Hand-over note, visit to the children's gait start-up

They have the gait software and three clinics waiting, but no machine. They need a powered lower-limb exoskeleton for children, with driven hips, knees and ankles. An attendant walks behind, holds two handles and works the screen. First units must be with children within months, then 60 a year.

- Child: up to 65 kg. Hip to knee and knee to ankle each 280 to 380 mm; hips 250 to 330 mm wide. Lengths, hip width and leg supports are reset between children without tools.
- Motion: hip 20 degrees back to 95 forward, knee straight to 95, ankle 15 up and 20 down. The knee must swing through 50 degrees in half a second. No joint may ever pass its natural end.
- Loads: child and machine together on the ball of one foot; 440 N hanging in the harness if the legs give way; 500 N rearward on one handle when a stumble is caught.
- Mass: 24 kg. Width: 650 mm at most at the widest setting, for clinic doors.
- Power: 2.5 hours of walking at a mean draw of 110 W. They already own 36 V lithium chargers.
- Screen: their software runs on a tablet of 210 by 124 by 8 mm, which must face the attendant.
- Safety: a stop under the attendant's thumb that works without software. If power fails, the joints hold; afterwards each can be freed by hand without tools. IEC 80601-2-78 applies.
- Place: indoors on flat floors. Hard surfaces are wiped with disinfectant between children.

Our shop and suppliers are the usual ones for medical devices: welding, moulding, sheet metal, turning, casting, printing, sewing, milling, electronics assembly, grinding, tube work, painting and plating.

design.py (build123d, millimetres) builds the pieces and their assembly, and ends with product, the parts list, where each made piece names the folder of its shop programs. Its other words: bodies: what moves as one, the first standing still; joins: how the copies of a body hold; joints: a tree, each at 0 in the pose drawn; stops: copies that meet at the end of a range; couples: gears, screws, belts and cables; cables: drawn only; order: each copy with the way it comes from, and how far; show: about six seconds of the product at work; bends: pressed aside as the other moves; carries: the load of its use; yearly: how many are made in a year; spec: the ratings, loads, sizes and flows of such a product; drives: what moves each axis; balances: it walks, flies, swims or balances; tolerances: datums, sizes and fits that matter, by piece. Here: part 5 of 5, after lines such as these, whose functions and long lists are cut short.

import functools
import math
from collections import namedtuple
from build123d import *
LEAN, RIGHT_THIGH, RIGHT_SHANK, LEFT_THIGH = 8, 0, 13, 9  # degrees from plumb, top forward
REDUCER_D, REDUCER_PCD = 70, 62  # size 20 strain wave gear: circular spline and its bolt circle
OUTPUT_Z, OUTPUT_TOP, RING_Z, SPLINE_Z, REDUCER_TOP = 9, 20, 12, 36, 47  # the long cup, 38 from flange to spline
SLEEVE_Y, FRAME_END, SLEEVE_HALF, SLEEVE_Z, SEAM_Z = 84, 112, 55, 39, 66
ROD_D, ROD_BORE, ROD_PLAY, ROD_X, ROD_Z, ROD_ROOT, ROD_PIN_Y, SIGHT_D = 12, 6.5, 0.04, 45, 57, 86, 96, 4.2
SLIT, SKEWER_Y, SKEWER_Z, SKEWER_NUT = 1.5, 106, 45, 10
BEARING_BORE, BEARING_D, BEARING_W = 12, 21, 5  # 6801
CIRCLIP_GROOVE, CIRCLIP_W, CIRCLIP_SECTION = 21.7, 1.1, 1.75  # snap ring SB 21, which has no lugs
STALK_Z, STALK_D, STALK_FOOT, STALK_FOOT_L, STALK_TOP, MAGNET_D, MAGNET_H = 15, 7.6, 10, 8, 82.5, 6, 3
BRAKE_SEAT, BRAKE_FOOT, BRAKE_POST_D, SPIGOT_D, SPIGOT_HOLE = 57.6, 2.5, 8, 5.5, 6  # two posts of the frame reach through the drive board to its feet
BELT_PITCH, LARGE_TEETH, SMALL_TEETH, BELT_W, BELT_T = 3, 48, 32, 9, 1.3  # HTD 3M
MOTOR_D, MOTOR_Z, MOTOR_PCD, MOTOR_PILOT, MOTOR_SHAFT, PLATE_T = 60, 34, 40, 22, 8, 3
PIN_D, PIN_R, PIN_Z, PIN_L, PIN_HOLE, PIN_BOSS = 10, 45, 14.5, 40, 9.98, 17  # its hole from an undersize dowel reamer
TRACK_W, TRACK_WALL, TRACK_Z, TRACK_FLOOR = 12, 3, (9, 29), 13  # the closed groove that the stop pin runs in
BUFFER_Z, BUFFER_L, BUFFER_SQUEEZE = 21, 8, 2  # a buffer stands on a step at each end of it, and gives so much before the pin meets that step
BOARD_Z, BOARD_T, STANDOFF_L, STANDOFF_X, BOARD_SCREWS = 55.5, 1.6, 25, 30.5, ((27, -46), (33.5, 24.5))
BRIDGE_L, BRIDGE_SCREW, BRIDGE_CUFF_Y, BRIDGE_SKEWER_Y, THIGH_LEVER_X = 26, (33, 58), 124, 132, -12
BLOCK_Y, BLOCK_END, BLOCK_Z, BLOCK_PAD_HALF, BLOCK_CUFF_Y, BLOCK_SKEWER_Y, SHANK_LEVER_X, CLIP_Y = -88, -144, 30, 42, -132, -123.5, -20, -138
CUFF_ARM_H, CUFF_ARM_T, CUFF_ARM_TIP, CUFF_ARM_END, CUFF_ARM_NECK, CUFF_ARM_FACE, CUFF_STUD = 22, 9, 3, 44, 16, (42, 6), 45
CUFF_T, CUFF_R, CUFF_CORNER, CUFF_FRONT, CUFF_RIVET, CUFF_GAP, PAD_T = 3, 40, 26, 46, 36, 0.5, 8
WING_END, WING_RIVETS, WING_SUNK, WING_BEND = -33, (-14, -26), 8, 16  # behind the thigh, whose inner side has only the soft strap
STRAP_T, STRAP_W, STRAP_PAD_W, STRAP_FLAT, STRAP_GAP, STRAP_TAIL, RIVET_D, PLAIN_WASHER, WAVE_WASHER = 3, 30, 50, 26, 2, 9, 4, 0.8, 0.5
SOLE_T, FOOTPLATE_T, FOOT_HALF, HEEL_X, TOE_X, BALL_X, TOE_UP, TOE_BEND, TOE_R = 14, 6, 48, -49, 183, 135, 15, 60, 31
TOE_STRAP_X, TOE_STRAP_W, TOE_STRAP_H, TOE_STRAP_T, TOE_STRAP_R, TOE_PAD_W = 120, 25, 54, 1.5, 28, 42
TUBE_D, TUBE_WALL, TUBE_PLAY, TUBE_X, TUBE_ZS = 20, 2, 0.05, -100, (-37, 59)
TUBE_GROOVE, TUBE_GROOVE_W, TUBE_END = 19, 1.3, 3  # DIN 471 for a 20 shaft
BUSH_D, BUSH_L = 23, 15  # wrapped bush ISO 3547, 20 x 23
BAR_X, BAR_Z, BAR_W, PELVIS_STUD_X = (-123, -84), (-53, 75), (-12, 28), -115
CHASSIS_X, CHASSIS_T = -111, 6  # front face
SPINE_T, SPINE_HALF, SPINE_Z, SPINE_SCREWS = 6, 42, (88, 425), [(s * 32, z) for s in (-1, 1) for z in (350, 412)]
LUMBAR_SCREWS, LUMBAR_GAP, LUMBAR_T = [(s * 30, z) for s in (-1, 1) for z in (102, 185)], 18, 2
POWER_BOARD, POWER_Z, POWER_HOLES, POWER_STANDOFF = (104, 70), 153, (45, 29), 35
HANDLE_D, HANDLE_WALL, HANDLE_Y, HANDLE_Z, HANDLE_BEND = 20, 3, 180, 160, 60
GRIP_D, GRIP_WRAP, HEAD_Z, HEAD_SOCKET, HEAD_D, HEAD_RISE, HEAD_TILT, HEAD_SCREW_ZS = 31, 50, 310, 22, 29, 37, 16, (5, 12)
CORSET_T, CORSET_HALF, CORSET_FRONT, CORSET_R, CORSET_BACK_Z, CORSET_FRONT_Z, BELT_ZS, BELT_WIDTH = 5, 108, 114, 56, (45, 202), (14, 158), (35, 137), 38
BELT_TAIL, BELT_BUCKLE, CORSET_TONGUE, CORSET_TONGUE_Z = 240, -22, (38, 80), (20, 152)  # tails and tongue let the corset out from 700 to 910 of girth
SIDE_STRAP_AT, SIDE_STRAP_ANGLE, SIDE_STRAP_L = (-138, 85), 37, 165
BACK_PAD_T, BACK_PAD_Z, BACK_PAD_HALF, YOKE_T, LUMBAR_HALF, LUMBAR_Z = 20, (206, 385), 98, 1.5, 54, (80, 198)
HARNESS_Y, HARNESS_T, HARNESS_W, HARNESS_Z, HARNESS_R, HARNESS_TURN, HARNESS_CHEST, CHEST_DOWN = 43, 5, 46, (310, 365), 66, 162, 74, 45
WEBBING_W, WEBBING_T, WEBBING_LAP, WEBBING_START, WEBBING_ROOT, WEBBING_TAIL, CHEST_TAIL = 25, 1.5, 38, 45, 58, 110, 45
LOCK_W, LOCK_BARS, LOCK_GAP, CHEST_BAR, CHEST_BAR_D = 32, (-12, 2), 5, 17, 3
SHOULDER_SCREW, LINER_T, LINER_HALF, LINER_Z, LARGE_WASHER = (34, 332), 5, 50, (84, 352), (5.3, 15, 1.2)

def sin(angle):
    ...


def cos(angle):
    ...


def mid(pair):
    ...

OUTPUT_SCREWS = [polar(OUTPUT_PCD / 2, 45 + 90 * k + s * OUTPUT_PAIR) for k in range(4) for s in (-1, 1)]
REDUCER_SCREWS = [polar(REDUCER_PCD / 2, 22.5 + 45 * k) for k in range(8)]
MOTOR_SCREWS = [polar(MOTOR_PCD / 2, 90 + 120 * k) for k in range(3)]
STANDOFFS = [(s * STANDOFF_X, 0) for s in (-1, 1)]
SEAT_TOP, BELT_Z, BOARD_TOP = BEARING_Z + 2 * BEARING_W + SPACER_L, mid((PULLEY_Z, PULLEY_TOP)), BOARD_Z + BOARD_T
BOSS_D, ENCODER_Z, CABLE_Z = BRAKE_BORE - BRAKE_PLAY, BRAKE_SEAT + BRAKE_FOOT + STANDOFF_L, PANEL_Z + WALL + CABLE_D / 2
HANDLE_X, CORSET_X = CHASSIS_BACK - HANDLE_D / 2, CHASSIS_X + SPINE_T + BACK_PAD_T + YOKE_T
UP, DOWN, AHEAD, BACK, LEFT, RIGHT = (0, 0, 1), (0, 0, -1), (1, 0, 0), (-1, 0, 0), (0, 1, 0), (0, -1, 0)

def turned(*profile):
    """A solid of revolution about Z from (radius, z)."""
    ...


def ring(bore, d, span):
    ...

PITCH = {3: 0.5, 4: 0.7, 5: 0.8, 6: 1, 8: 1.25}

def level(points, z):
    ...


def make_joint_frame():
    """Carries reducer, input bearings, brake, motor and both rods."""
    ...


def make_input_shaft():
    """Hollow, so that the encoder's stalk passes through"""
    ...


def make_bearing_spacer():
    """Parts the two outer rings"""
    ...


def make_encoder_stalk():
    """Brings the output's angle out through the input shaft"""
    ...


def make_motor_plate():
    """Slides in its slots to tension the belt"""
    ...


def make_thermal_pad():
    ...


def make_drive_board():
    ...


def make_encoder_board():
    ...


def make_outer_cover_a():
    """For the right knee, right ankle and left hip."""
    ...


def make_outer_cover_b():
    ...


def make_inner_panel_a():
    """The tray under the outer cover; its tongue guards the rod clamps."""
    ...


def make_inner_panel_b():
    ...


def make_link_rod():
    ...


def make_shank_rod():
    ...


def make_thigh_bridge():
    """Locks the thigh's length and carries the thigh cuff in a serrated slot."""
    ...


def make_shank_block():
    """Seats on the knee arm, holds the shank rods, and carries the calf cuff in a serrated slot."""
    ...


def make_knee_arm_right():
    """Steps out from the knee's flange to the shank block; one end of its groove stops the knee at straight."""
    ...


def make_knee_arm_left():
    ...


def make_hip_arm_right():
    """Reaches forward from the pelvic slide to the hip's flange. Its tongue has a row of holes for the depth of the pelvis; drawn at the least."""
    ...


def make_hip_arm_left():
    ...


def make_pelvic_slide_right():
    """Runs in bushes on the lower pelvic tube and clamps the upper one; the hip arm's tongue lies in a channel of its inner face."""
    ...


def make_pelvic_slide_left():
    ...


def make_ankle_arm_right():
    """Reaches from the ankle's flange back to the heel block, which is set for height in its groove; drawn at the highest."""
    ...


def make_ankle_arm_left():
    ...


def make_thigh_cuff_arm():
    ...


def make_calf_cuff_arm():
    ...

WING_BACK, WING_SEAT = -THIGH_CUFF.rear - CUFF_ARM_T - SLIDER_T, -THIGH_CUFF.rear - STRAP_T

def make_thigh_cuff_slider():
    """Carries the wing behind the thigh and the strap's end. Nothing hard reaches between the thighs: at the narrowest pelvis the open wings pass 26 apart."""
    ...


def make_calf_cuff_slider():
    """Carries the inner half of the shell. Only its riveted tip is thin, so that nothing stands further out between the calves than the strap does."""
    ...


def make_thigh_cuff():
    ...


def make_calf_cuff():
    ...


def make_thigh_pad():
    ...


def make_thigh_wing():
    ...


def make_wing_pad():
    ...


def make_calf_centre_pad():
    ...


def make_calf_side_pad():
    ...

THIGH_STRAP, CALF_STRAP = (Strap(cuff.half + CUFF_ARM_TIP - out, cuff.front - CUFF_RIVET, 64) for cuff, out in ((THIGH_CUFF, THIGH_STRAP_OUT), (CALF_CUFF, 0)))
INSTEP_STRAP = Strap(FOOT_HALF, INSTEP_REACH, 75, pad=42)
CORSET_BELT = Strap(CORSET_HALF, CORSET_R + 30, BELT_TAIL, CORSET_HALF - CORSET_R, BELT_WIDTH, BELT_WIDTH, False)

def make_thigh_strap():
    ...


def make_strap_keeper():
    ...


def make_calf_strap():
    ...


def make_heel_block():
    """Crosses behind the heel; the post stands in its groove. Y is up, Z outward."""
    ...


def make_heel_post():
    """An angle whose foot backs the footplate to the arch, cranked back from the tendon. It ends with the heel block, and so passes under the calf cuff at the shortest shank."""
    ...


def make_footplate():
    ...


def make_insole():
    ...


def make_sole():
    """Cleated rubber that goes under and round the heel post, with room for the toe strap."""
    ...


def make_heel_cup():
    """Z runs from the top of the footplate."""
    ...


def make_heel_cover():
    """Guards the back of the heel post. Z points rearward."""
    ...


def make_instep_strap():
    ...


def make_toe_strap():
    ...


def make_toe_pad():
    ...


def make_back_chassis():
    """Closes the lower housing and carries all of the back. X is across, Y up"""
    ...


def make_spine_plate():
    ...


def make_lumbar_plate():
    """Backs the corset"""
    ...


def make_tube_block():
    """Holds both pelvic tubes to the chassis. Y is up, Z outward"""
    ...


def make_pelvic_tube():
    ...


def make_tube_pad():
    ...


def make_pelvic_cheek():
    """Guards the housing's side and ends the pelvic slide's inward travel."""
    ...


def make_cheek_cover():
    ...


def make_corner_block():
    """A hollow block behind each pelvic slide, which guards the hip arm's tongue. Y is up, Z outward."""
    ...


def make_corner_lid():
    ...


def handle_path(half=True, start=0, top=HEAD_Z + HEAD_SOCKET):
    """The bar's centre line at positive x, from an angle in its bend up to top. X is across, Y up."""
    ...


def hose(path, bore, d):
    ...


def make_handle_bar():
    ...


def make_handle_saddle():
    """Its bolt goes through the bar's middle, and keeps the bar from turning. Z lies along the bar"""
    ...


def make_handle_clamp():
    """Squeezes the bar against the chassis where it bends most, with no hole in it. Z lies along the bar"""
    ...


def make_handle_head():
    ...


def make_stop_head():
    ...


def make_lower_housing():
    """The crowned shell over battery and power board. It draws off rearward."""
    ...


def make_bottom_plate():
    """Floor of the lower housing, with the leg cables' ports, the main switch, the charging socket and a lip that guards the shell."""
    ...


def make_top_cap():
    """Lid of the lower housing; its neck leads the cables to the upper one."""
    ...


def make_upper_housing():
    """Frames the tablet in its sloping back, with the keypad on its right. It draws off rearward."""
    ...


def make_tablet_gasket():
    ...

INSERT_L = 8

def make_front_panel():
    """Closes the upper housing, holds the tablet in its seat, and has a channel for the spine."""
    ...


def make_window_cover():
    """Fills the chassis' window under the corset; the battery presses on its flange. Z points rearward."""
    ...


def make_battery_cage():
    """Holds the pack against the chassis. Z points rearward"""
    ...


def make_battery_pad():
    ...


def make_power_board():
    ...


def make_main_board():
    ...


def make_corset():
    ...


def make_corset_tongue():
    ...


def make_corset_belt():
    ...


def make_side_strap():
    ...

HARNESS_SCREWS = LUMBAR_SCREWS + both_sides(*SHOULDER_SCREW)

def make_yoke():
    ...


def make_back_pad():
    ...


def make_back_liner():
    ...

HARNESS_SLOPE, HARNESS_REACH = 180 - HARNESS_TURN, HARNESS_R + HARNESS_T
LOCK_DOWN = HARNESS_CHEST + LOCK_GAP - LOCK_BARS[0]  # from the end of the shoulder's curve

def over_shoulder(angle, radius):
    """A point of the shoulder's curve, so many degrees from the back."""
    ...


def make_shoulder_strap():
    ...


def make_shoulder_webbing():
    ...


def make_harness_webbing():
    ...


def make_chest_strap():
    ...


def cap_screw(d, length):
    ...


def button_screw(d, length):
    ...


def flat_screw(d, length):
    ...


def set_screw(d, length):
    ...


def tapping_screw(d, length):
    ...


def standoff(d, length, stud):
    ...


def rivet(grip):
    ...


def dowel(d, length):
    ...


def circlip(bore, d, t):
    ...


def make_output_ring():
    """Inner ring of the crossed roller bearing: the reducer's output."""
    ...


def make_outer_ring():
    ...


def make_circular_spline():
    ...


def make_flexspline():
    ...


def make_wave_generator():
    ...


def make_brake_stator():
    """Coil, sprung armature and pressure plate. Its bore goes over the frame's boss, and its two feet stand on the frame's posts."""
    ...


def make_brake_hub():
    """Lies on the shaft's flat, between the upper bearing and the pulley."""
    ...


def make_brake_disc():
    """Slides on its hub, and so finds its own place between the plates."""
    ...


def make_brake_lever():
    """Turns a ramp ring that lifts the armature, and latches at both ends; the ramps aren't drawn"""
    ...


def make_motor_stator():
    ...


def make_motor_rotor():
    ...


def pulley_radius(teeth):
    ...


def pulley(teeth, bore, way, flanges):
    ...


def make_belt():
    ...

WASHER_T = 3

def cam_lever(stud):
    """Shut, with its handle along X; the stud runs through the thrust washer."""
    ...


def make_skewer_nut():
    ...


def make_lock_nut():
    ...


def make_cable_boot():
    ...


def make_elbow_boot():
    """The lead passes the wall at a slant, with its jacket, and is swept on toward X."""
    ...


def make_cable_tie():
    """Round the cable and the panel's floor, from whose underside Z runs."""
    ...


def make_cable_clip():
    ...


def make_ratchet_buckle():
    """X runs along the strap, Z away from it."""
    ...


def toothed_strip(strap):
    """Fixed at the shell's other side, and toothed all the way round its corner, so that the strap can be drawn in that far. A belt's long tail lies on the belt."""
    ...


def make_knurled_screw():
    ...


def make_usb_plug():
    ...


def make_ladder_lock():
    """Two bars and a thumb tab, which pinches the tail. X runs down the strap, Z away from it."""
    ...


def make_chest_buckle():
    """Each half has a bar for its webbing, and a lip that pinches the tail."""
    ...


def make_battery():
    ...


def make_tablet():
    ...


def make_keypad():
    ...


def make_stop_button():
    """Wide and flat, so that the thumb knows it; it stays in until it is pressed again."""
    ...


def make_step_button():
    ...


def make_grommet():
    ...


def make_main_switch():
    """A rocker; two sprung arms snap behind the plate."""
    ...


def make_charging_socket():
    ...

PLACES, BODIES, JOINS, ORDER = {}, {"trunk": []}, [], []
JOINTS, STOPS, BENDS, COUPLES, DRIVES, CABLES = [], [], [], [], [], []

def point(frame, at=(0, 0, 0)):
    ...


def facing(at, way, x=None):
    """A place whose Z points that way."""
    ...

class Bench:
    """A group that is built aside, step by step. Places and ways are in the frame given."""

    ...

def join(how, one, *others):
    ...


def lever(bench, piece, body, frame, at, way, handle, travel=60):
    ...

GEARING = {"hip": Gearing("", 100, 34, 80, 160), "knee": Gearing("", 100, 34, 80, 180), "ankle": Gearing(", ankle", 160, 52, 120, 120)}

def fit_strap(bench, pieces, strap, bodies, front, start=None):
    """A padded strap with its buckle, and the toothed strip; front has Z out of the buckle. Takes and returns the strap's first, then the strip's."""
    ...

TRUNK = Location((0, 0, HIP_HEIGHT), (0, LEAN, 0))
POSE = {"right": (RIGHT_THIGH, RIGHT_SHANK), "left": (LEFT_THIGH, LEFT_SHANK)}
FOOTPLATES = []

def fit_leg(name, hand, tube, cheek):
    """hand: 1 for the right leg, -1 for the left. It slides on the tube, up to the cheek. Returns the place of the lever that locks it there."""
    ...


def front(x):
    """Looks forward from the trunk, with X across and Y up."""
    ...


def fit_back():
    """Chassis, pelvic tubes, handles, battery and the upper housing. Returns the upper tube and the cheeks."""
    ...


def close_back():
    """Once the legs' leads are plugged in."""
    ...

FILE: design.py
def fit_harness():
    bench, at = Bench("harness"), front(CORSET_X)
    [yoke] = bench.put("Yoke", "trunk", front(CORSET_X - YOKE_T))
    [corset] = bench.put("Corset", "trunk", at)
    for z in BELT_ZS:
        join("sew", corset, *fit_strap(bench, ("Corset belt", "Toothed strip"), CORSET_BELT, ("trunk", "trunk"), front(CORSET_FRONT + STRAP_T) * Pos(0, z)))
    inside = facing((CORSET_FRONT - CORSET_T, CORSET_TONGUE[0], 0), BACK, RIGHT)
    join("sew", corset, *bench.put("Corset tongue", "trunk", TRUNK, [inside], travel=200))
    join("glue", yoke, *bench.put("Back pad", "trunk", front(CHASSIS_X + SPINE_T), way=DOWN))
    FRAME.put("Lumbar plate", "trunk", front(CHASSIS_X + SPINE_T + LUMBAR_GAP))
    chest = TRUNK * facing(over_shoulder(HARNESS_TURN, HARNESS_REACH), (cos(HARNESS_SLOPE), 0, sin(HARNESS_SLOPE)), LEFT)
    along = Vector(sin(WEBBING_START), 0, cos(WEBBING_START))
    start = facing(over_shoulder(WEBBING_START, HARNESS_REACH + WEBBING_T) - along * LOCK_GAP, (along.Z, 0, -along.X), along)
    across, loops, halves = Bench("chest strap"), [], []
    for name, y in (("left", HARNESS_Y), ("right", -HARNESS_Y)):
        side, frame = Bench(name + " shoulder strap"), TRUNK * Pos(0, y)
        [lock] = side.put("Ladder lock", "trunk", chest, [Pos(y, -LOCK_DOWN, -HARNESS_T / 2) * Rot(0, 0, -90)])
        loops += side.put("Shoulder webbing", "trunk", frame, [start], in_place="threaded")
        [strap] = side.put("Shoulder strap", "trunk", frame, [facing((CORSET_X, 0, HARNESS_Z[0]), AHEAD, UP)], in_place="threaded")
        [lower] = side.put("Harness webbing", "trunk", frame, [facing((CORSET_FRONT, 0, WEBBING_ROOT), AHEAD, UP)], in_place="threaded")  # the lock grips it
        bench.take(side, TRUNK, AHEAD, 240)
        join("sew", loops[-1], lock, strap)
        join("sew", strap, yoke)
        join("sew", corset, lower)
    [buckle] = across.put("Chest buckle", "trunk", chest, [Pos(0, -CHEST_DOWN, 2 * WEBBING_T + CHEST_BAR_D / 2)])
    for loop, turn in zip(loops, (180, 0)):
        place = Pos(0, -CHEST_DOWN, WEBBING_T) * Rot(0, 0, turn) * Pos(-HARNESS_Y - WEBBING_W / 2, 0)
        halves += across.put("Chest strap", "trunk", chest, [place], in_place="threaded")
        join("sew", loop, halves[-1])
    join("sew", buckle, halves[0])  # one half is stitched round its bar; the other is drawn through to set the width
    bench.take(across, chest)
    join("sew", corset, *bench.put("Back liner", "trunk", front(CORSET_X + CORSET_T), way=RIGHT, travel=360))
    stay = lambda s, y: facing((SIDE_STRAP_AT[0], s * y, SIDE_STRAP_AT[1]), (0, s, 0), (cos(SIDE_STRAP_ANGLE), 0, sin(SIDE_STRAP_ANGLE)))
    for s in (-1, 1):
        join("sew", corset, *bench.put("Side strap", "trunk", TRUNK * stay(s, CORSET_HALF), travel=20))
    FRAME.take(bench, TRUNK, AHEAD, 200)
    FRAME.washered("Harness screw, thread lock", "Harness washer", LARGE_WASHER[2], "trunk", at, level(HARNESS_SCREWS, CORSET_T))
    for s in (-1, 1):
        FRAME.washered("Side strap screw, thread lock", "Strap washer", PLAIN_WASHER, "trunk", TRUNK * stay(s, CORSET_HALF), [(0, 0, TOE_STRAP_T)])


FRAME = Bench("robot")
UPPER_TUBE, CHEEKS = fit_back()
PELVIS_LEVERS = [fit_leg("right", 1, UPPER_TUBE, CHEEKS[0]), fit_leg("left", -1, UPPER_TUBE, CHEEKS[1])]
close_back()
fit_harness()
for place in PELVIS_LEVERS:
    lever(FRAME, "Pelvis cam lever", *place, travel=40)


def gait(right, left, seconds):
    """Hip flexion, knee flexion and ankle lift of each leg, as anatomical angles."""
    move = {}
    for name, (hip, knee, ankle) in (("right", right), ("left", left)):
        thigh, shank = POSE[name]
        move |= {f"{name} hip": round(hip - LEAN + thigh, 1), f"{name} knee": round(knee - shank + thigh, 1), f"{name} ankle": round(ankle - shank, 1)}
    return {"move": move, "seconds": seconds}


STRIKE, STANCE, PUSH, LIFT, SWING = (30, 4, -6), (16, 20, 4), (-9, 14, 14), (8, 52, -10), (46, 68, 8)


def copies(piece, shape):
    return [place * shape for place in PLACES[piece]]

if __name__ == "__main__":
    assembly = Compound(children=[
        *copies("Joint frame", make_joint_frame()),  # Joint frame
        *copies("Input shaft", make_input_shaft()),  # Input shaft
        *copies("Bearing spacer", make_bearing_spacer()),  # Bearing spacer
        *copies("Encoder stalk", make_encoder_stalk()),  # Encoder stalk
        *copies("Motor plate", make_motor_plate()),  # Motor plate
        *copies("Thermal pad", make_thermal_pad()),  # Thermal pad
        *copies("Drive board", make_drive_board()),  # Drive board
        *copies("Encoder board", make_encoder_board()),  # Encoder board
        *copies("Outer cover A", make_outer_cover_a()),  # Outer cover A
        *copies("Outer cover B", make_outer_cover_b()),  # Outer cover B
        *copies("Inner panel A", make_inner_panel_a()),  # Inner panel A
        *copies("Inner panel B", make_inner_panel_b()),  # Inner panel B
        *copies("Link rod", make_link_rod()),  # Link rod
        *copies("Shank rod", make_shank_rod()),  # Shank rod
        *copies("Thigh bridge", make_thigh_bridge()),  # Thigh bridge
        *copies("Shank block", make_shank_block()),  # Shank block
        *copies("Hip arm right", make_hip_arm_right()),  # Hip arm right
        *copies("Hip arm left", make_hip_arm_left()),  # Hip arm left
        *copies("Pelvic slide right", make_pelvic_slide_right()),  # Pelvic slide right
        *copies("Pelvic slide left", make_pelvic_slide_left()),  # Pelvic slide left
        *copies("Knee arm right", make_knee_arm_right()),  # Knee arm right
        *copies("Knee arm left", make_knee_arm_left()),  # Knee arm left
        *copies("Ankle arm right", make_ankle_arm_right()),  # Ankle arm right
        *copies("Ankle arm left", make_ankle_arm_left()),  # Ankle arm left
        *copies("Thigh cuff arm", make_thigh_cuff_arm()),  # Thigh cuff arm
        *copies("Calf cuff arm", make_calf_cuff_arm()),  # Calf cuff arm
        *copies("Thigh cuff slider", make_thigh_cuff_slider()),  # Thigh cuff slider
        *copies("Calf cuff slider", make_calf_cuff_slider()),  # Calf cuff slider
        *copies("Thigh cuff", make_thigh_cuff()),  # Thigh cuff
        *copies("Calf cuff", make_calf_cuff()),  # Calf cuff
        *copies("Thigh pad", make_thigh_pad()),  # Thigh pad
        *copies("Thigh wing", make_thigh_wing()),  # Thigh wing
        *copies("Wing pad", make_wing_pad()),  # Wing pad
        *copies("Calf centre pad", make_calf_centre_pad()),  # Calf centre pad
        *copies("Calf side pad", make_calf_side_pad()),  # Calf side pad
        *copies("Thigh strap", make_thigh_strap()),  # Thigh strap
        *copies("Strap keeper", make_strap_keeper()),  # Strap keeper
        *copies("Calf strap", make_calf_strap()),  # Calf strap
        *copies("Heel block", make_heel_block()),  # Heel block
        *copies("Heel post", make_heel_post()),  # Heel post
        *copies("Footplate", make_footplate()),  # Footplate
        *copies("Insole", make_insole()),  # Insole
        *copies("Sole", make_sole()),  # Sole
        *copies("Heel cup", make_heel_cup()),  # Heel cup
        *copies("Heel cover", make_heel_cover()),  # Heel cover
        *copies("Instep strap", make_instep_strap()),  # Instep strap
        *copies("Toe strap", make_toe_strap()),  # Toe strap
        *copies("Toe pad", make_toe_pad()),  # Toe pad
        *copies("Back chassis", make_back_chassis()),  # Back chassis
        *copies("Spine plate", make_spine_plate()),  # Spine plate
        *copies("Lumbar plate", make_lumbar_plate()),  # Lumbar plate
        *copies("Tube block", make_tube_block()),  # Tube block
        *copies("Pelvic tube", make_pelvic_tube()),  # Pelvic tube
        *copies("Tube pad", make_tube_pad()),  # Tube pad
        *copies("Pelvic cheek", make_pelvic_cheek()),  # Pelvic cheek
        *copies("Cheek cover", make_cheek_cover()),  # Cheek cover
        *copies("Corner block", make_corner_block()),  # Corner block
        *copies("Corner lid", make_corner_lid()),  # Corner lid
        *copies("Handle bar", make_handle_bar()),  # Handle bar
        *copies("Handle saddle", make_handle_saddle()),  # Handle saddle
        *copies("Handle clamp", make_handle_clamp()),  # Handle clamp
        *copies("Handle head", make_handle_head()),  # Handle head
        *copies("Stop head", make_stop_head()),  # Stop head
        *copies("Lower housing", make_lower_housing()),  # Lower housing
        *copies("Bottom plate", make_bottom_plate()),  # Bottom plate
        *copies("Top cap", make_top_cap()),  # Top cap
        *copies("Upper housing", make_upper_housing()),  # Upper housing
        *copies("Front panel", make_front_panel()),  # Front panel
        *copies("Tablet gasket", make_tablet_gasket()),  # Tablet gasket
        *copies("Window cover", make_window_cover()),  # Window cover
        *copies("Battery cage", make_battery_cage()),  # Battery cage
        *copies("Battery pad", make_battery_pad()),  # Battery pad
        *copies("Power board", make_power_board()),  # Power board
        *copies("Main board", make_main_board()),  # Main board
        *copies("Corset", make_corset()),  # Corset
        *copies("Corset belt", make_corset_belt()),  # Corset belt
        *copies("Corset tongue", make_corset_tongue()),  # Corset tongue
        *copies("Side strap", make_side_strap()),  # Side strap
        *copies("Back pad", make_back_pad()),  # Back pad
        *copies("Back liner", make_back_liner()),  # Back liner
        *copies("Yoke", make_yoke()),  # Yoke
        *copies("Shoulder strap", make_shoulder_strap()),  # Shoulder strap
        *copies("Shoulder webbing", make_shoulder_webbing()),  # Shoulder webbing
        *copies("Harness webbing", make_harness_webbing()),  # Harness webbing
        *copies("Chest strap", make_chest_strap()),  # Chest strap
        *copies("Circular spline", make_circular_spline()),  # Circular spline
        *copies("Flexspline", make_flexspline()),  # Flexspline
        *copies("Wave generator", make_wave_generator()),  # Wave generator
        *copies("Crossed roller bearing outer ring", make_outer_ring()),  # Crossed roller bearing outer ring
        *copies("Crossed roller bearing inner ring", make_output_ring()),  # Crossed roller bearing inner ring
        *copies("Circular spline, ankle", make_circular_spline()),  # Circular spline, ankle
        *copies("Flexspline, ankle", make_flexspline()),  # Flexspline, ankle
        *copies("Wave generator, ankle", make_wave_generator()),  # Wave generator, ankle
        *copies("Crossed roller bearing outer ring, ankle", make_outer_ring()),  # Crossed roller bearing outer ring, ankle
        *copies("Crossed roller bearing inner ring, ankle", make_output_ring()),  # Crossed roller bearing inner ring, ankle
        *copies("Motor stator", make_motor_stator()),  # Motor stator
        *copies("Motor rotor", make_motor_rotor()),  # Motor rotor
        *copies("Brake stator", make_brake_stator()),  # Brake stator
        *copies("Brake disc", make_brake_disc()),  # Brake disc
        *copies("Brake hub", make_brake_hub()),  # Brake hub
        *copies("Brake lever", make_brake_lever()),  # Brake lever
        *copies("Large pulley", pulley(LARGE_TEETH, BEARING_BORE, RIGHT, False)),  # Large pulley
        *copies("Small pulley", pulley(SMALL_TEETH, MOTOR_SHAFT, LEFT, True)),  # Small pulley
        *copies("Toothed belt", make_belt()),  # Toothed belt
        *copies("Bearing circlip", circlip(CIRCLIP_GROOVE - 2 * CIRCLIP_SECTION, CIRCLIP_GROOVE, 1)),  # Bearing circlip
        *copies("Tube circlip", circlip(TUBE_GROOVE, 23.4, 1.2)),  # Tube circlip
        *copies("Slide bush", ring(TUBE_D, BUSH_D, (0, BUSH_L))),  # Slide bush
        *copies("Encoder standoff, thread lock", standoff(3, STANDOFF_L, 10)),  # Encoder standoff, thread lock
        *copies("Power board standoff, thread lock", standoff(3, POWER_STANDOFF, 6)),  # Power board standoff, thread lock
        *copies("Lumbar standoff, thread lock", standoff(5, LUMBAR_GAP, 12)),  # Lumbar standoff, thread lock
        *copies("Shoulder standoff, thread lock", standoff(5, BACK_PAD_T, SPINE_T)),  # Shoulder standoff, thread lock
        *copies("Harness washer", ring(*LARGE_WASHER[:2], (0, LARGE_WASHER[2]))),  # Harness washer
        *copies("Stop pin", dowel(PIN_D, PIN_L)),  # Stop pin
        *copies("Stop buffer", turned((0, 0), (TRACK_W / 2, 0), (TRACK_W / 2, BUFFER_L), (0, BUFFER_L))),  # Stop buffer
        *copies("Rod cam lever", cam_lever(2 * SLEEVE_HALF + SKEWER_NUT)),  # Rod cam lever
        *copies("Rod cam lever washer", ring(5.1, 16, (0, WASHER_T))),  # Rod cam lever washer
        *copies("Skewer nut", make_skewer_nut()),  # Skewer nut
        *copies("Cuff cam lever", cam_lever(CUFF_STUD)),  # Cuff cam lever
        *copies("Cuff cam lever washer", ring(5.1, 16, (0, WASHER_T))),  # Cuff cam lever washer
        *copies("Pelvis cam lever", cam_lever(30)),  # Pelvis cam lever
        *copies("Pelvis cam lever washer", ring(5.1, 16, (0, WASHER_T))),  # Pelvis cam lever washer
        *copies("Cuff width screw", make_knurled_screw()),  # Cuff width screw
        *copies("Elbow boot", make_elbow_boot()),  # Elbow boot
        *copies("Cable tie", make_cable_tie()),  # Cable tie
        *copies("Main switch", make_main_switch()),  # Main switch
        *copies("Cable boot", make_cable_boot()),  # Cable boot
        *copies("Handle grommet", make_grommet()),  # Handle grommet
        *copies("Cable clip", make_cable_clip()),  # Cable clip
        *copies("Ratchet buckle", make_ratchet_buckle()),  # Ratchet buckle
        *copies("Toothed strip", toothed_strip(CORSET_BELT)),  # Toothed strip
        *copies("Thigh toothed strip", toothed_strip(THIGH_STRAP)),  # Thigh toothed strip
        *copies("Calf toothed strip", toothed_strip(CALF_STRAP)),  # Calf toothed strip
        *copies("Instep toothed strip", toothed_strip(INSTEP_STRAP)),  # Instep toothed strip
        *copies("Ladder lock", make_ladder_lock()),  # Ladder lock
        *copies("Chest buckle", make_chest_buckle()),  # Chest buckle
        *copies("Foam grip", hose(handle_path(False, 90 - GRIP_WRAP, HEAD_Z), HANDLE_D, GRIP_D)),  # Foam grip
        *copies("Stop button", make_stop_button()),  # Stop button
        *copies("Step button", make_step_button()),  # Step button
        *copies("Battery", make_battery()),  # Battery
        *copies("Tablet", make_tablet()),  # Tablet
        *copies("Tablet plug", make_usb_plug()),  # Tablet plug
        *copies("Keypad", make_keypad()),  # Keypad
        *copies("Reducer screw, thread lock", button_screw(4, 12)),  # Reducer screw, thread lock
        *copies("Flange screw, thread lock", cap_screw(5, 12)),  # Flange screw, thread lock
        *copies("Shank block screw, thread lock", cap_screw(5, 16)),  # Shank block screw, thread lock
        *copies("Hip clamp bolt", cap_screw(5, 120)),  # Hip clamp bolt
        *copies("Hip clamp nut", make_lock_nut()),  # Hip clamp nut
        *copies("Ankle arm screw, thread lock", cap_screw(6, 16)),  # Ankle arm screw, thread lock
        *copies("Bridge screw, thread lock", cap_screw(5, 30)),  # Bridge screw, thread lock
        *copies("Corner screw, thread lock", cap_screw(4, 16)),  # Corner screw, thread lock
        *copies("Heel screw, thread lock", cap_screw(6, 25)),  # Heel screw, thread lock
        *copies("Hip arm screw, thread lock", cap_screw(6, 20)),  # Hip arm screw, thread lock
        *copies("Tube block screw, thread lock", cap_screw(6, 20)),  # Tube block screw, thread lock
        *copies("Handle bolt, thread lock", cap_screw(6, 35)),  # Handle bolt, thread lock
        *copies("Handle clamp screw, thread lock", cap_screw(6, 20)),  # Handle clamp screw, thread lock
        *copies("Motor plate screw, thread lock", cap_screw(3, 8)),  # Motor plate screw, thread lock
        *copies("Trim screw, thread lock", cap_screw(3, 8)),  # Trim screw, thread lock
        *copies("Board screw, thread lock", button_screw(3, 6)),  # Board screw, thread lock
        *copies("Clip screw", button_screw(4, 8)),  # Clip screw
        *copies("Side strap screw, thread lock", button_screw(4, 8)),  # Side strap screw, thread lock
        *copies("Plate screw, thread lock", button_screw(4, 12)),  # Plate screw, thread lock
        *copies("Lid screw, thread lock", button_screw(3, 6)),  # Lid screw, thread lock
        *copies("Spine screw, thread lock", button_screw(5, 12)),  # Spine screw, thread lock
        *copies("Cheek screw, thread lock", button_screw(5, 12)),  # Cheek screw, thread lock
        *copies("Harness screw, thread lock", button_screw(5, 16)),  # Harness screw, thread lock
        *copies("Rod stop screw, thread lock", button_screw(8, 12)),  # Rod stop screw, thread lock
        *copies("Rod end screw, thread lock", button_screw(8, 16)),  # Rod end screw, thread lock
        *copies("Rod pin screw, thread lock", button_screw(4, 16)),  # Rod pin screw, thread lock
        *copies("Motor screw, thread lock", flat_screw(3, 8)),  # Motor screw, thread lock
        *copies("Tongue screw, thread lock", flat_screw(3, 8)),  # Tongue screw, thread lock
        *copies("Heel cup screw, thread lock", flat_screw(4, 8)),  # Heel cup screw, thread lock
        *copies("Heel block screw, thread lock", flat_screw(4, 20)),  # Heel block screw, thread lock
        *copies("Heel cup top screw, thread lock", flat_screw(3, 12)),  # Heel cup top screw, thread lock
        *copies("Footplate screw, thread lock", flat_screw(5, 12)),  # Footplate screw, thread lock
        *copies("Pulley set screw, thread lock", set_screw(4, 8)),  # Pulley set screw, thread lock
        *copies("Tube set screw, thread lock", set_screw(5, 8)),  # Tube set screw, thread lock
        *copies("Cover screw", tapping_screw(3.5, 22)),  # Cover screw
        *copies("Housing screw", tapping_screw(3.5, 16)),  # Housing screw
        *copies("Floor screw", tapping_screw(3.5, 13)),  # Floor screw
        *copies("Panel screw", tapping_screw(2.9, 9.5)),  # Panel screw
        *copies("Spring washer", ring(4.3, 9, (0, WAVE_WASHER))),  # Spring washer
        *copies("Clinch nut", turned((2, -0.9), (2.7, -0.9), (2.7, 0), (3.95, 0), (3.95, 2), (2, 2))),  # Clinch nut
        *copies("Strap washer", ring(4.3, 9, (0, PLAIN_WASHER))),  # Strap washer
        *copies("Strap rivet", rivet(CUFF_T + STRAP_T + PLAIN_WASHER)),  # Strap rivet
        *copies("Shell rivet", rivet(CUFF_T + CUFF_ARM_TIP)),  # Shell rivet
        *copies("Cuff strap rivet", rivet(CUFF_T + CUFF_ARM_TIP + STRAP_T + PLAIN_WASHER)),  # Cuff strap rivet
        *copies("Wing rivet", rivet(WING_SEAT - WING_BACK - WING_SUNK + STRAP_T + CUFF_T)),  # Wing rivet
        *copies("Spine insert", ring(5, 6, (-INSERT_L, 0))),  # Spine insert
        *copies("Encoder magnet", turned((0, 0), (MAGNET_D / 2, 0), (MAGNET_D / 2, MAGNET_H), (0, MAGNET_H))),  # Encoder magnet
        *copies("Input bearing inner ring", ring(BEARING_BORE, 14.9, (0, BEARING_W))),  # Input bearing inner ring
        *copies("Input bearing outer ring", ring(15, BEARING_D, (0, BEARING_W))),  # Input bearing outer ring
        *copies("Charging socket", make_charging_socket()),  # Charging socket
    ])

A7075, A6061, NYLON = "aluminium 7075-T6", "aluminium 6061-T6", "PA12"
TURQUOISE, ANODISED, PLASTIC, CLOTH, RUBBER = "#62c9dc paint", "black anodised", "black plastic", "black fabric", "black rubber"
REDUCER = "strain wave reducer size 20, 100:1, long cup in a slim case 70 x 38, 40 N m rated, 82 N m peak, with crossed roller output bearing and lip seal"
ANKLE_REDUCER = "high-torque strain wave reducer size 20, 160:1, long cup in a slim case 70 x 38, 52 N m rated, 120 N m peak, with crossed roller output bearing and lip seal"
BRAKE = "spring-applied hollow brake 50 x 11.5, 0.7 N m, released by 36 V 5 W or its latching hand lever, with square hub for a 12 mm shaft with flat"
MOTOR = "flat brushless motor 60 mm, 36 V 200 W, 0.4 N m, 4800 rpm, with Hall sensors and incremental encoder"
SKEWER = "quick-release skewer M5x120 with cam lever and thrust washer"
BUCKLE = "ratchet buckle with toothed strip, 20 mm"


def made(piece, material, finish):
    return {piece: {"folder": piece.lower().replace(" ", "_"), "material": material, "finish": finish}}


def bought(name, material, grams, finish=None, **more):
    return {"bought": name, "material": material, "grams": grams, "finish": finish or material, **more}


def thread(d, start, end, male=False):
    return {"male": male, "d": d, "pitch": PITCH[d], "from": start, "to": end}


def reducer(name, kind):
    return {"Circular spline" + kind: bought(name, "steel", 175, threads=[thread(4, (x, y, REDUCER_TOP), (x, y, SPLINE_Z)) for x, y in REDUCER_SCREWS]),
            "Flexspline" + kind: bought(name, "steel", 45),
            "Wave generator" + kind: bought(name, "steel", 85),
            "Crossed roller bearing outer ring" + kind: bought(name, "steel", 215),
            "Crossed roller bearing inner ring" + kind: bought(name, "steel", 130, threads=[thread(5, (x, y, OUTPUT_Z), (x, y, OUTPUT_TOP)) for x, y in OUTPUT_SCREWS])}


def rod_bores(y):
    """Both are reamed in one set-up, so that their pitch keeps within the rods' play."""
    return [{"at": [s * ROD_X, y, ROD_Z + ROD_D / 2], "size": "H7", "position": 0.02} for s in (-1, 1)]


def tube_bores(hand, ds, z):
    """Both are bored in one set-up, so that their pitch keeps within the tubes' play."""
    return [{"at": [hand * (TUBE_X + d / 2), height, z], "size": "H7", "position": 0.02} for d, height in zip(ds, TUBE_ZS)]


def standoff_threads(d, length, stud):
    return [thread(d, (0, 0, 0), (0, 0, -stud), True), thread(d, (0, 0, length), (0, 0, length - 2.4 * d))]


product = {
    "name": "Pediatric lower-limb rehabilitation exoskeleton",
    "yearly": 60,
    # Foam with a cloth finish is cut from cloth-faced sheet, and fabric over 2 mm from padded laminate; hems aren't drawn
    "pieces": {
        **made("Joint frame", A7075, ANODISED),
        **made("Input shaft", "alloy steel 42CrMo4", "blackened steel"),
        **made("Bearing spacer", A6061, "aluminium"),
        **made("Encoder stalk", A6061, "aluminium"),
        **made("Motor plate", A6061, "aluminium"),
        **made("Thermal pad", "silicone", "grey rubber"),
        **made("Drive board", "FR4", "green"),
        **made("Encoder board", "FR4", "green"),
        **made("Outer cover A", NYLON, TURQUOISE),
        **made("Outer cover B", NYLON, TURQUOISE),
        **made("Inner panel A", NYLON, TURQUOISE),
        **made("Inner panel B", NYLON, TURQUOISE),
        **made("Link rod", "alloy steel 42CrMo4", "grey nickel"),
        **made("Shank rod", "alloy steel 42CrMo4", "grey nickel"),
        **made("Thigh bridge", A7075, ANODISED),
        **made("Shank block", A7075, ANODISED),
        **made("Hip arm right", A7075, ANODISED),
        **made("Hip arm left", A7075, ANODISED),
        **made("Pelvic slide right", A7075, ANODISED),
        **made("Pelvic slide left", A7075, ANODISED),
        **made("Knee arm right", A7075, ANODISED),
        **made("Knee arm left", A7075, ANODISED),
        **made("Ankle arm right", A7075, ANODISED),
        **made("Ankle arm left", A7075, ANODISED),
        **made("Thigh cuff arm", A7075, ANODISED),
        **made("Calf cuff arm", A7075, ANODISED),
        **made("Thigh cuff slider", A7075, ANODISED),
        **made("Calf cuff slider", A7075, ANODISED),
        **made("Thigh cuff", "ABS", PLASTIC),
        **made("Calf cuff", "ABS", PLASTIC),
        **made("Thigh pad", "foam", CLOTH),
        **made("Thigh wing", "ABS", PLASTIC),
        **made("Wing pad", "foam", CLOTH),
        **made("Calf centre pad", "foam", CLOTH),
        **made("Calf side pad", "foam", CLOTH),
        **made("Thigh strap", "fabric", CLOTH),
        **made("Strap keeper", "fabric", CLOTH),
        **made("Calf strap", "fabric", CLOTH),
        **made("Heel block", A7075, ANODISED),
        **made("Heel post", A7075, ANODISED),
        **made("Footplate", A7075, ANODISED),
        **made("Insole", "rubber", "dark grey rubber"),
        **made("Sole", "rubber", RUBBER),
        **made("Heel cup", NYLON, PLASTIC),
        **made("Heel cover", NYLON, TURQUOISE),
        **made("Instep strap", "fabric", CLOTH),
        **made("Toe strap", "fabric", CLOTH),
        **made("Toe pad", "fabric", CLOTH),
        **made("Back chassis", A7075, ANODISED),
        **made("Spine plate", A7075, ANODISED),
        **made("Lumbar plate", A6061, ANODISED),
        **made("Tube block", A6061, ANODISED),
        **made("Pelvic tube", "stainless steel 304", "stainless steel"),
        **made("Tube pad", "foam", CLOTH),
        **made("Pelvic cheek", A6061, ANODISED),
        **made("Cheek cover", NYLON, TURQUOISE),
        **made("Corner block", A6061, ANODISED),
        **made("Corner lid", A6061, "dark grey anodised"),
        **made("Handle bar", A6061, ANODISED),
        **made("Handle saddle", A6061, "aluminium"),
        **made("Handle clamp", A6061, "aluminium"),
        **made("Handle head", NYLON, TURQUOISE),
        **made("Stop head", NYLON, TURQUOISE),
        **made("Lower housing", NYLON, TURQUOISE),
        **made("Bottom plate", "aluminium 5052-H32", ANODISED),
        **made("Top cap", NYLON, PLASTIC),
        **made("Upper housing", NYLON, TURQUOISE),
        **made("Front panel", NYLON, TURQUOISE),
        **made("Tablet gasket", "foam", RUBBER),
        **made("Window cover", NYLON, TURQUOISE),
        **made("Battery cage", NYLON, PLASTIC),
        **made("Battery pad", "foam", RUBBER),
        **made("Power board", "FR4", "green"),
        **made("Main board", "FR4", "green"),
        **made("Corset", "fabric", CLOTH),
        **made("Corset belt", "fabric", CLOTH),
        **made("Corset tongue", "fabric", CLOTH),
        **made("Side strap", "fabric", CLOTH),
        **made("Back pad", "foam", CLOTH),
        **made("Back liner", "foam", CLOTH),
        **made("Yoke", "fabric", CLOTH),
        **made("Shoulder strap", "fabric", CLOTH),
        **made("Shoulder webbing", "fabric", CLOTH),
        **made("Harness webbing", "fabric", CLOTH),
        **made("Chest strap", "fabric", CLOTH),
        **reducer(REDUCER, GEARING["hip"].kind),
        **reducer(ANKLE_REDUCER, GEARING["ankle"].kind),
        "Motor stator": bought(MOTOR, "steel", 215, threads=[thread(3, (x, y, SEAM_Z), (x, y, SEAM_Z - 6.5)) for x, y in MOTOR_SCREWS]),
        "Motor rotor": bought(MOTOR, "steel", 135, "blackened steel"),
        "Brake stator": bought(BRAKE, "steel", 92, "blackened steel"),
        "Brake disc": bought(BRAKE, "steel", 8),
        "Brake hub": bought(BRAKE, "steel", 6),
        "Brake lever": bought(BRAKE, "steel", 11, "blackened steel"),
        "Large pulley": bought("timing pulley HTD 3M, 48 teeth, bore 12, without flanges", "aluminium", 41,
                               threads=[thread(4, (0, -pulley_radius(LARGE_TEETH), BELT_Z), (0, -BEARING_BORE / 2, BELT_Z))]),
        "Small pulley": bought("timing pulley HTD 3M, 32 teeth, bore 8", "aluminium", 20,
                               threads=[thread(4, (0, pulley_radius(SMALL_TEETH), BELT_Z), (0, MOTOR_SHAFT / 2, BELT_Z))]),
        "Toothed belt": bought("toothed belt HTD 261-3M-9, 3 mm pitch, 9 mm wide", "rubber", 6, RUBBER),
        "Bearing circlip": bought("snap ring for bores SB 21, 1 x 1.75, without lugs", "spring steel", 0.8, "blackened steel", flexible=True),
        "Tube circlip": bought("circlip DIN 471 20x1.2", "spring steel", 1.3, "steel", flexible=True),
        "Slide bush": bought("wrapped bush ISO 3547 20 x 23 x 15, PTFE lined", "steel", 11),
        "Encoder standoff, thread lock": bought("hexagon standoff M3x25, male 10 long and female", "steel", 5, threads=standoff_threads(3, STANDOFF_L, 10)),
        "Power board standoff, thread lock": bought("hexagon standoff M3x35, male and female", "brass", 7, threads=standoff_threads(3, POWER_STANDOFF, 6)),
        "Lumbar standoff, thread lock": bought("hexagon standoff M5x18, male and female", "steel", 8, threads=standoff_threads(5, LUMBAR_GAP, 12)),
        "Shoulder standoff, thread lock": bought("hexagon standoff M5x20, male and female", "steel", 7, threads=standoff_threads(5, BACK_PAD_T, SPINE_T)),
        "Harness washer": bought("large washer ISO 7093, 5.3 x 15 x 1.2", "stainless steel", 1.5),
        "Stop pin": bought("hardened dowel pin ISO 8734 10 m6 x 40, 60 HRC", "bearing steel 100Cr6", 24.5, "steel"),
        "Stop buffer": bought("polyurethane buffer 12 x 8, 90 Shore A", "rubber", 1.1, "yellow rubber"),
        "Rod cam lever": bought(SKEWER, "steel", 44, ANODISED, threads=[thread(5, (0, 0, -100), (0, 0, -120), True)]),
        "Rod cam lever washer": bought(SKEWER, "stainless steel", 4),
        "Skewer nut": bought("knurled skewer nut M5 with nylon insert", "steel", 9, "blackened steel", threads=[thread(5, (0, 0, 0), (0, 0, SKEWER_NUT))]),
        "Cuff cam lever": bought("cam lever M5x45 with thrust washer", "aluminium", 33, ANODISED, threads=[thread(5, (0, 0, 0), (0, 0, -45), True)]),
        "Cuff cam lever washer": bought("cam lever M5x45 with thrust washer", "stainless steel", 4),
        "Pelvis cam lever": bought("cam lever M5x30 with thrust washer", "aluminium", 31, ANODISED, threads=[thread(5, (0, 0, 0), (0, 0, -30), True)]),
        "Pelvis cam lever washer": bought("cam lever M5x30 with thrust washer", "stainless steel", 4),
        "Cuff width screw": bought("knurled thumb screw M5x16, steel with a 20 mm polyamide head", "steel", 5, PLASTIC, threads=[thread(5, (0, 0, 0), (0, 0, -16), True)]),
        "Elbow boot": bought("swept strain relief, moulded onto the 6 mm lead, for a 12 mm hole", "rubber", 1.5, RUBBER),
        "Cable tie": bought("cable tie 2.5 x 100", "PA6", 0.2, PLASTIC, flexible=True),
        "Main switch": bought("rocker switch 21 x 15, snap-in, one contact, 48 V 1 A", "PA6", 5, PLASTIC),
        "Cable boot": bought("strain relief, moulded onto the 6 mm lead, for a 12 mm hole", "rubber", 1.3, RUBBER),
        "Handle grommet": bought("grommet for 3 mm cable, 6 mm hole", "rubber", 0.2, RUBBER),
        "Cable clip": bought("P-clip for 6 mm cable", "PA6", 1, PLASTIC),
        "Ratchet buckle": bought(BUCKLE, "PA6", 16, PLASTIC),
        "Toothed strip": bought(BUCKLE, "PA6", 23, "dark grey plastic"),
        "Thigh toothed strip": bought(BUCKLE, "PA6", 10, "dark grey plastic"),
        "Calf toothed strip": bought(BUCKLE, "PA6", 9, "dark grey plastic"),
        "Instep toothed strip": bought(BUCKLE, "PA6", 12, "dark grey plastic"),
        "Ladder lock": bought("ladder lock for 25 mm webbing", "acetal (POM)", 5, "dark grey plastic"),
        "Chest buckle": bought("side release buckle for 25 mm webbing", "acetal (POM)", 9, PLASTIC),
        "Foam grip": bought("foam grip tube 20 x 31", "foam", 12, RUBBER),
        "Stop button": bought("latching emergency stop push button 16 mm, flat 21 mm head, snap-in, two NC contacts, 48 V 1 A", "PC", 12, "#c0281e plastic"),
        "Step button": bought("push button 12 mm, domed, snap-in, one NO contact, 48 V 1 A", "PC", 5, PLASTIC),
        "Battery": bought("lithium-ion battery pack 10S2P, 36 V 9 Ah 324 Wh, with BMS protection and thermistor", "ABS", 1550, "dark blue plastic"),
        "Tablet": bought("8 inch tablet with touch screen, USB 5 V 1.5 A", "glass", 345, "black plastic"),
        "Tablet plug": bought("flat right-angle USB Type-C plug, moulded onto its lead, 5 V 3 A", "PVC", 3, PLASTIC),
        "Keypad": bought("membrane keypad, four keys and a status LED, 3.3 V", "PET", 6, "dark grey plastic"),
        "Reducer screw, thread lock": {"bought": "ISO7380 M4x12"},
        "Flange screw, thread lock": {"bought": "ISO4762 M5x12"},
        "Shank block screw, thread lock": {"bought": "ISO4762 M5x16"},
        "Hip clamp bolt": {"bought": "ISO4762 M5x120"},  # threaded at its end only
        "Hip clamp nut": {"bought": "ISO7040 M5"},
        "Ankle arm screw, thread lock": {"bought": "ISO4762 M6x16"},
        "Bridge screw, thread lock": {"bought": "ISO4762 M5x30"},
        "Corner screw, thread lock": {"bought": "ISO4762 M4x16"},
        "Heel screw, thread lock": {"bought": "ISO4762 M6x25", "finish": "zinc steel"},
        "Hip arm screw, thread lock": {"bought": "ISO4762 M6x20"},
        "Tube block screw, thread lock": {"bought": "ISO4762 M6x20"},
        "Handle bolt, thread lock": {"bought": "ISO4762 M6x35"},
        "Handle clamp screw, thread lock": {"bought": "ISO4762 M6x20"},
        "Motor plate screw, thread lock": {"bought": "ISO4762 M3x8"},
        "Trim screw, thread lock": {"bought": "ISO4762 M3x8"},
        "Board screw, thread lock": {"bought": "ISO7380 M3x6"},
        "Clip screw": {"bought": "ISO7380 M4x8"},
        "Side strap screw, thread lock": {"bought": "ISO7380 M4x8"},
        "Plate screw, thread lock": {"bought": "ISO7380 M4x12"},
        "Lid screw, thread lock": {"bought": "ISO7380 M3x6"},
        "Spine screw, thread lock": {"bought": "ISO7380 M5x12"},
        "Cheek screw, thread lock": {"bought": "ISO7380 M5x12"},
        "Harness screw, thread lock": {"bought": "ISO7380 M5x16"},
        "Rod stop screw, thread lock": {"bought": "ISO7380 M8x12"},
        "Rod end screw, thread lock": {"bought": "ISO7380 M8x16"},
        "Rod pin screw, thread lock": {"bought": "ISO7380 M4x16", "finish": "zinc steel"},
        "Motor screw, thread lock": {"bought": "ISO10642 M3x8"},
        "Tongue screw, thread lock": {"bought": "ISO10642 M3x8", "finish": "zinc steel"},
        "Heel cup screw, thread lock": {"bought": "ISO10642 M4x8"},
        "Heel block screw, thread lock": {"bought": "ISO10642 M4x20", "finish": "zinc steel"},
        "Heel cup top screw, thread lock": {"bought": "ISO10642 M3x12", "finish": "zinc steel"},
        "Footplate screw, thread lock": {"bought": "ISO10642 M5x12"},
        "Pulley set screw, thread lock": {"bought": "ISO4026 M4x8"},
        "Tube set screw, thread lock": {"bought": "ISO4026 M5x8"},
        "Cover screw": {"bought": "TAPPING 3.5x22"},
        "Housing screw": {"bought": "TAPPING 3.5x16"},
        "Floor screw": {"bought": "TAPPING 3.5x13"},
        "Panel screw": {"bought": "TAPPING 2.9x9.5"},
        "Spring washer": {"bought": "DIN137 M4"},
        "Clinch nut": {"bought": "CLINCH M4"},
        "Strap washer": {"bought": "ISO7089 M4"},
        "Strap rivet": {"bought": "RIVET 4x6.8"},
        "Shell rivet": {"bought": "RIVET 4x6"},

        "Cuff strap rivet": {"bought": "RIVET 4x9.8"},
        "Wing rivet": {"bought": "RIVET 4x12"},
        "Spine insert": {"bought": "INSERT M5x8"},
        "Encoder magnet": {"bought": "MAGNET 6x3"},  # the kind that is magnetised across its diameter
        "Input bearing inner ring": {"bought": "BEARING 6801"},
        "Input bearing outer ring": {"bought": "BEARING 6801"},
        "Charging socket": {"bought": "JACK 5.5x2.1"},
    },
    "bodies": BODIES,
    "joins": JOINS,
    "joints": sorted(JOINTS, key=lambda joint: "range" not in joint),
    "stops": STOPS,
    "bends": BENDS,
    "couples": COUPLES,
    "drives": DRIVES,
    "balances": True,  # it walks; the attendant at the handles keeps it upright
    # Rails
    #   battery, 36 V (42 V charged), 30 A fuse: battery lead to the power board; the charging socket feeds it through a diode.
    #   drives, 36 V, 3 A mean: through the main relay, then a 15 A fuse and one lead per leg, chained hip, knee, ankle on XT30 plugs.
    #     Each drive draws 6 A at most (full speed at rated torque, 40% of it at peak), so a leg takes 18 A and the pack 36 A, for a second.
    #   safety line, 36 V, 1.5 A fuse: from the drives' rail through the stop button, in each leg's lead; it feeds the brakes and enables the gate supplies.
    #   logic, 5 V 2 A: converter on the power board, to the main board, which feeds the tablet and makes 3.3 V.
    # Main switch (under the lower housing): enables that converter above 25 V, after a delay; the controller ends the walk long before that.
    # A plugged-in charger holds both relays open. The precharge runs through a PTC, which limits itself if the rail is shorted.
    # Each motor: three phases from the bridge on its own drive board (5 A rated, 11.5 A peak); its Hall sensors and encoder on the hall lead.
    # Each brake: between the safety line and a transistor on its drive board, on the brake lead. Its springs hold 70 N m at hip and knee and 112 at the ankle,
    #   and the gear's drag 30 more. The lever at the rear of each cover frees it by hand; the controller tries each brake with its motor before a walk.
    # Each absolute encoder: SPI lead from the encoder board to its drive board. The boards are conformal coated. There are no fans.
    # Stop button (right handle): it latches; one contact lies in the coils of both relays, the other in the safety line. Let out again, it starts no step.
    #   Stop, main switch, fuse or flat pack: the bridges go dead and all six brakes fall in, with no software in the way.
    # Step button (left handle) and keypad: main board.
    "cables": CABLES,
    "order": ORDER + FRAME.steps,
    "show": [gait(STANCE, LIFT, 0.7), gait(STANCE, SWING, 0.6), gait(PUSH, STRIKE, 0.7), gait(LIFT, STANCE, 0.7), gait(SWING, STANCE, 0.6),
             gait(STRIKE, PUSH, 0.7),
             gait(STANCE, LIFT, 0.7), gait(STANCE, SWING, 0.6), gait(PUSH, STRIKE, 0.7)],
    "tolerances": {
        "Joint frame": {"general": "ISO 2768-mK", "datums": [[0, REDUCER_PCD / 2, REDUCER_TOP], [REDUCER_D / 2, 0, REDUCER_TOP - 0.5]],
                        "features": [{"at": [REDUCER_D / 2, 0, REDUCER_TOP - 0.5], "size": "H7", "ra": 0.8},
                                     {"at": [BEARING_D / 2, 0, SEAT_TOP - 2], "size": "H7", "position": 0.02, "ra": 0.8}, *rod_bores(SKEWER_Y),
                                     {"at": [BOSS_D / 2, 0, SEAT_TOP - 2], "size": "h8", "position": 0.05},  # the brake's pilot and seats
                                     *[{"at": [x, SPIGOT_D / 2 - 0.4, BRAKE_SEAT], "place": 0.05} for x, _ in STANDOFFS]]},
        "Thigh bridge": {"general": "ISO 2768-mK", "features": rod_bores(BRIDGE_SKEWER_Y)},
        "Shank block": {"general": "ISO 2768-mK", "features": rod_bores(BLOCK_CUFF_Y)},
        "Tube block": {"general": "ISO 2768-mK", "features": tube_bores(1, (TUBE_D, TUBE_D), 0)},
        "Pelvic slide right": {"general": "ISO 2768-mK", "features": tube_bores(1, (BUSH_D, TUBE_D), mid(BAR_W))},
        "Pelvic slide left": {"general": "ISO 2768-mK", "features": tube_bores(-1, (BUSH_D, TUBE_D), mid(BAR_W))},
        "Input shaft": {"general": "ISO 2768-fH", "features": [{"at": [BEARING_BORE / 2, 0, SEAT_TOP - 2], "size": "js5", "ra": 0.4}]},
    },
    "carries": [{"on": FOOTPLATES, "newtons": 640}],  # the child's 65 kg stand on the footplates; the drives carry the legs and what the child can't
    "spec": {"grams": 24000, "volts": 36, "watts": 110, "run_hours": 2.5,
             "loads": [{"on": "Spine plate-1", "newtons": 440, "way": DOWN},  # a child who hangs in the harness, less the legs
                       {"on": FOOTPLATES[0], "newtons": 875, "way": UP, "at": point(PLACES["Footplate"][0], (BALL_X - HEEL_X, 0, 0))},  # on the ball of one foot
                       {"on": "Handle bar-1", "newtons": 500, "way": BACK, "at": point(TRUNK, (HANDLE_X, -HANDLE_Y, HEAD_Z - 50))}]},  # a stumble, caught with one hand
}
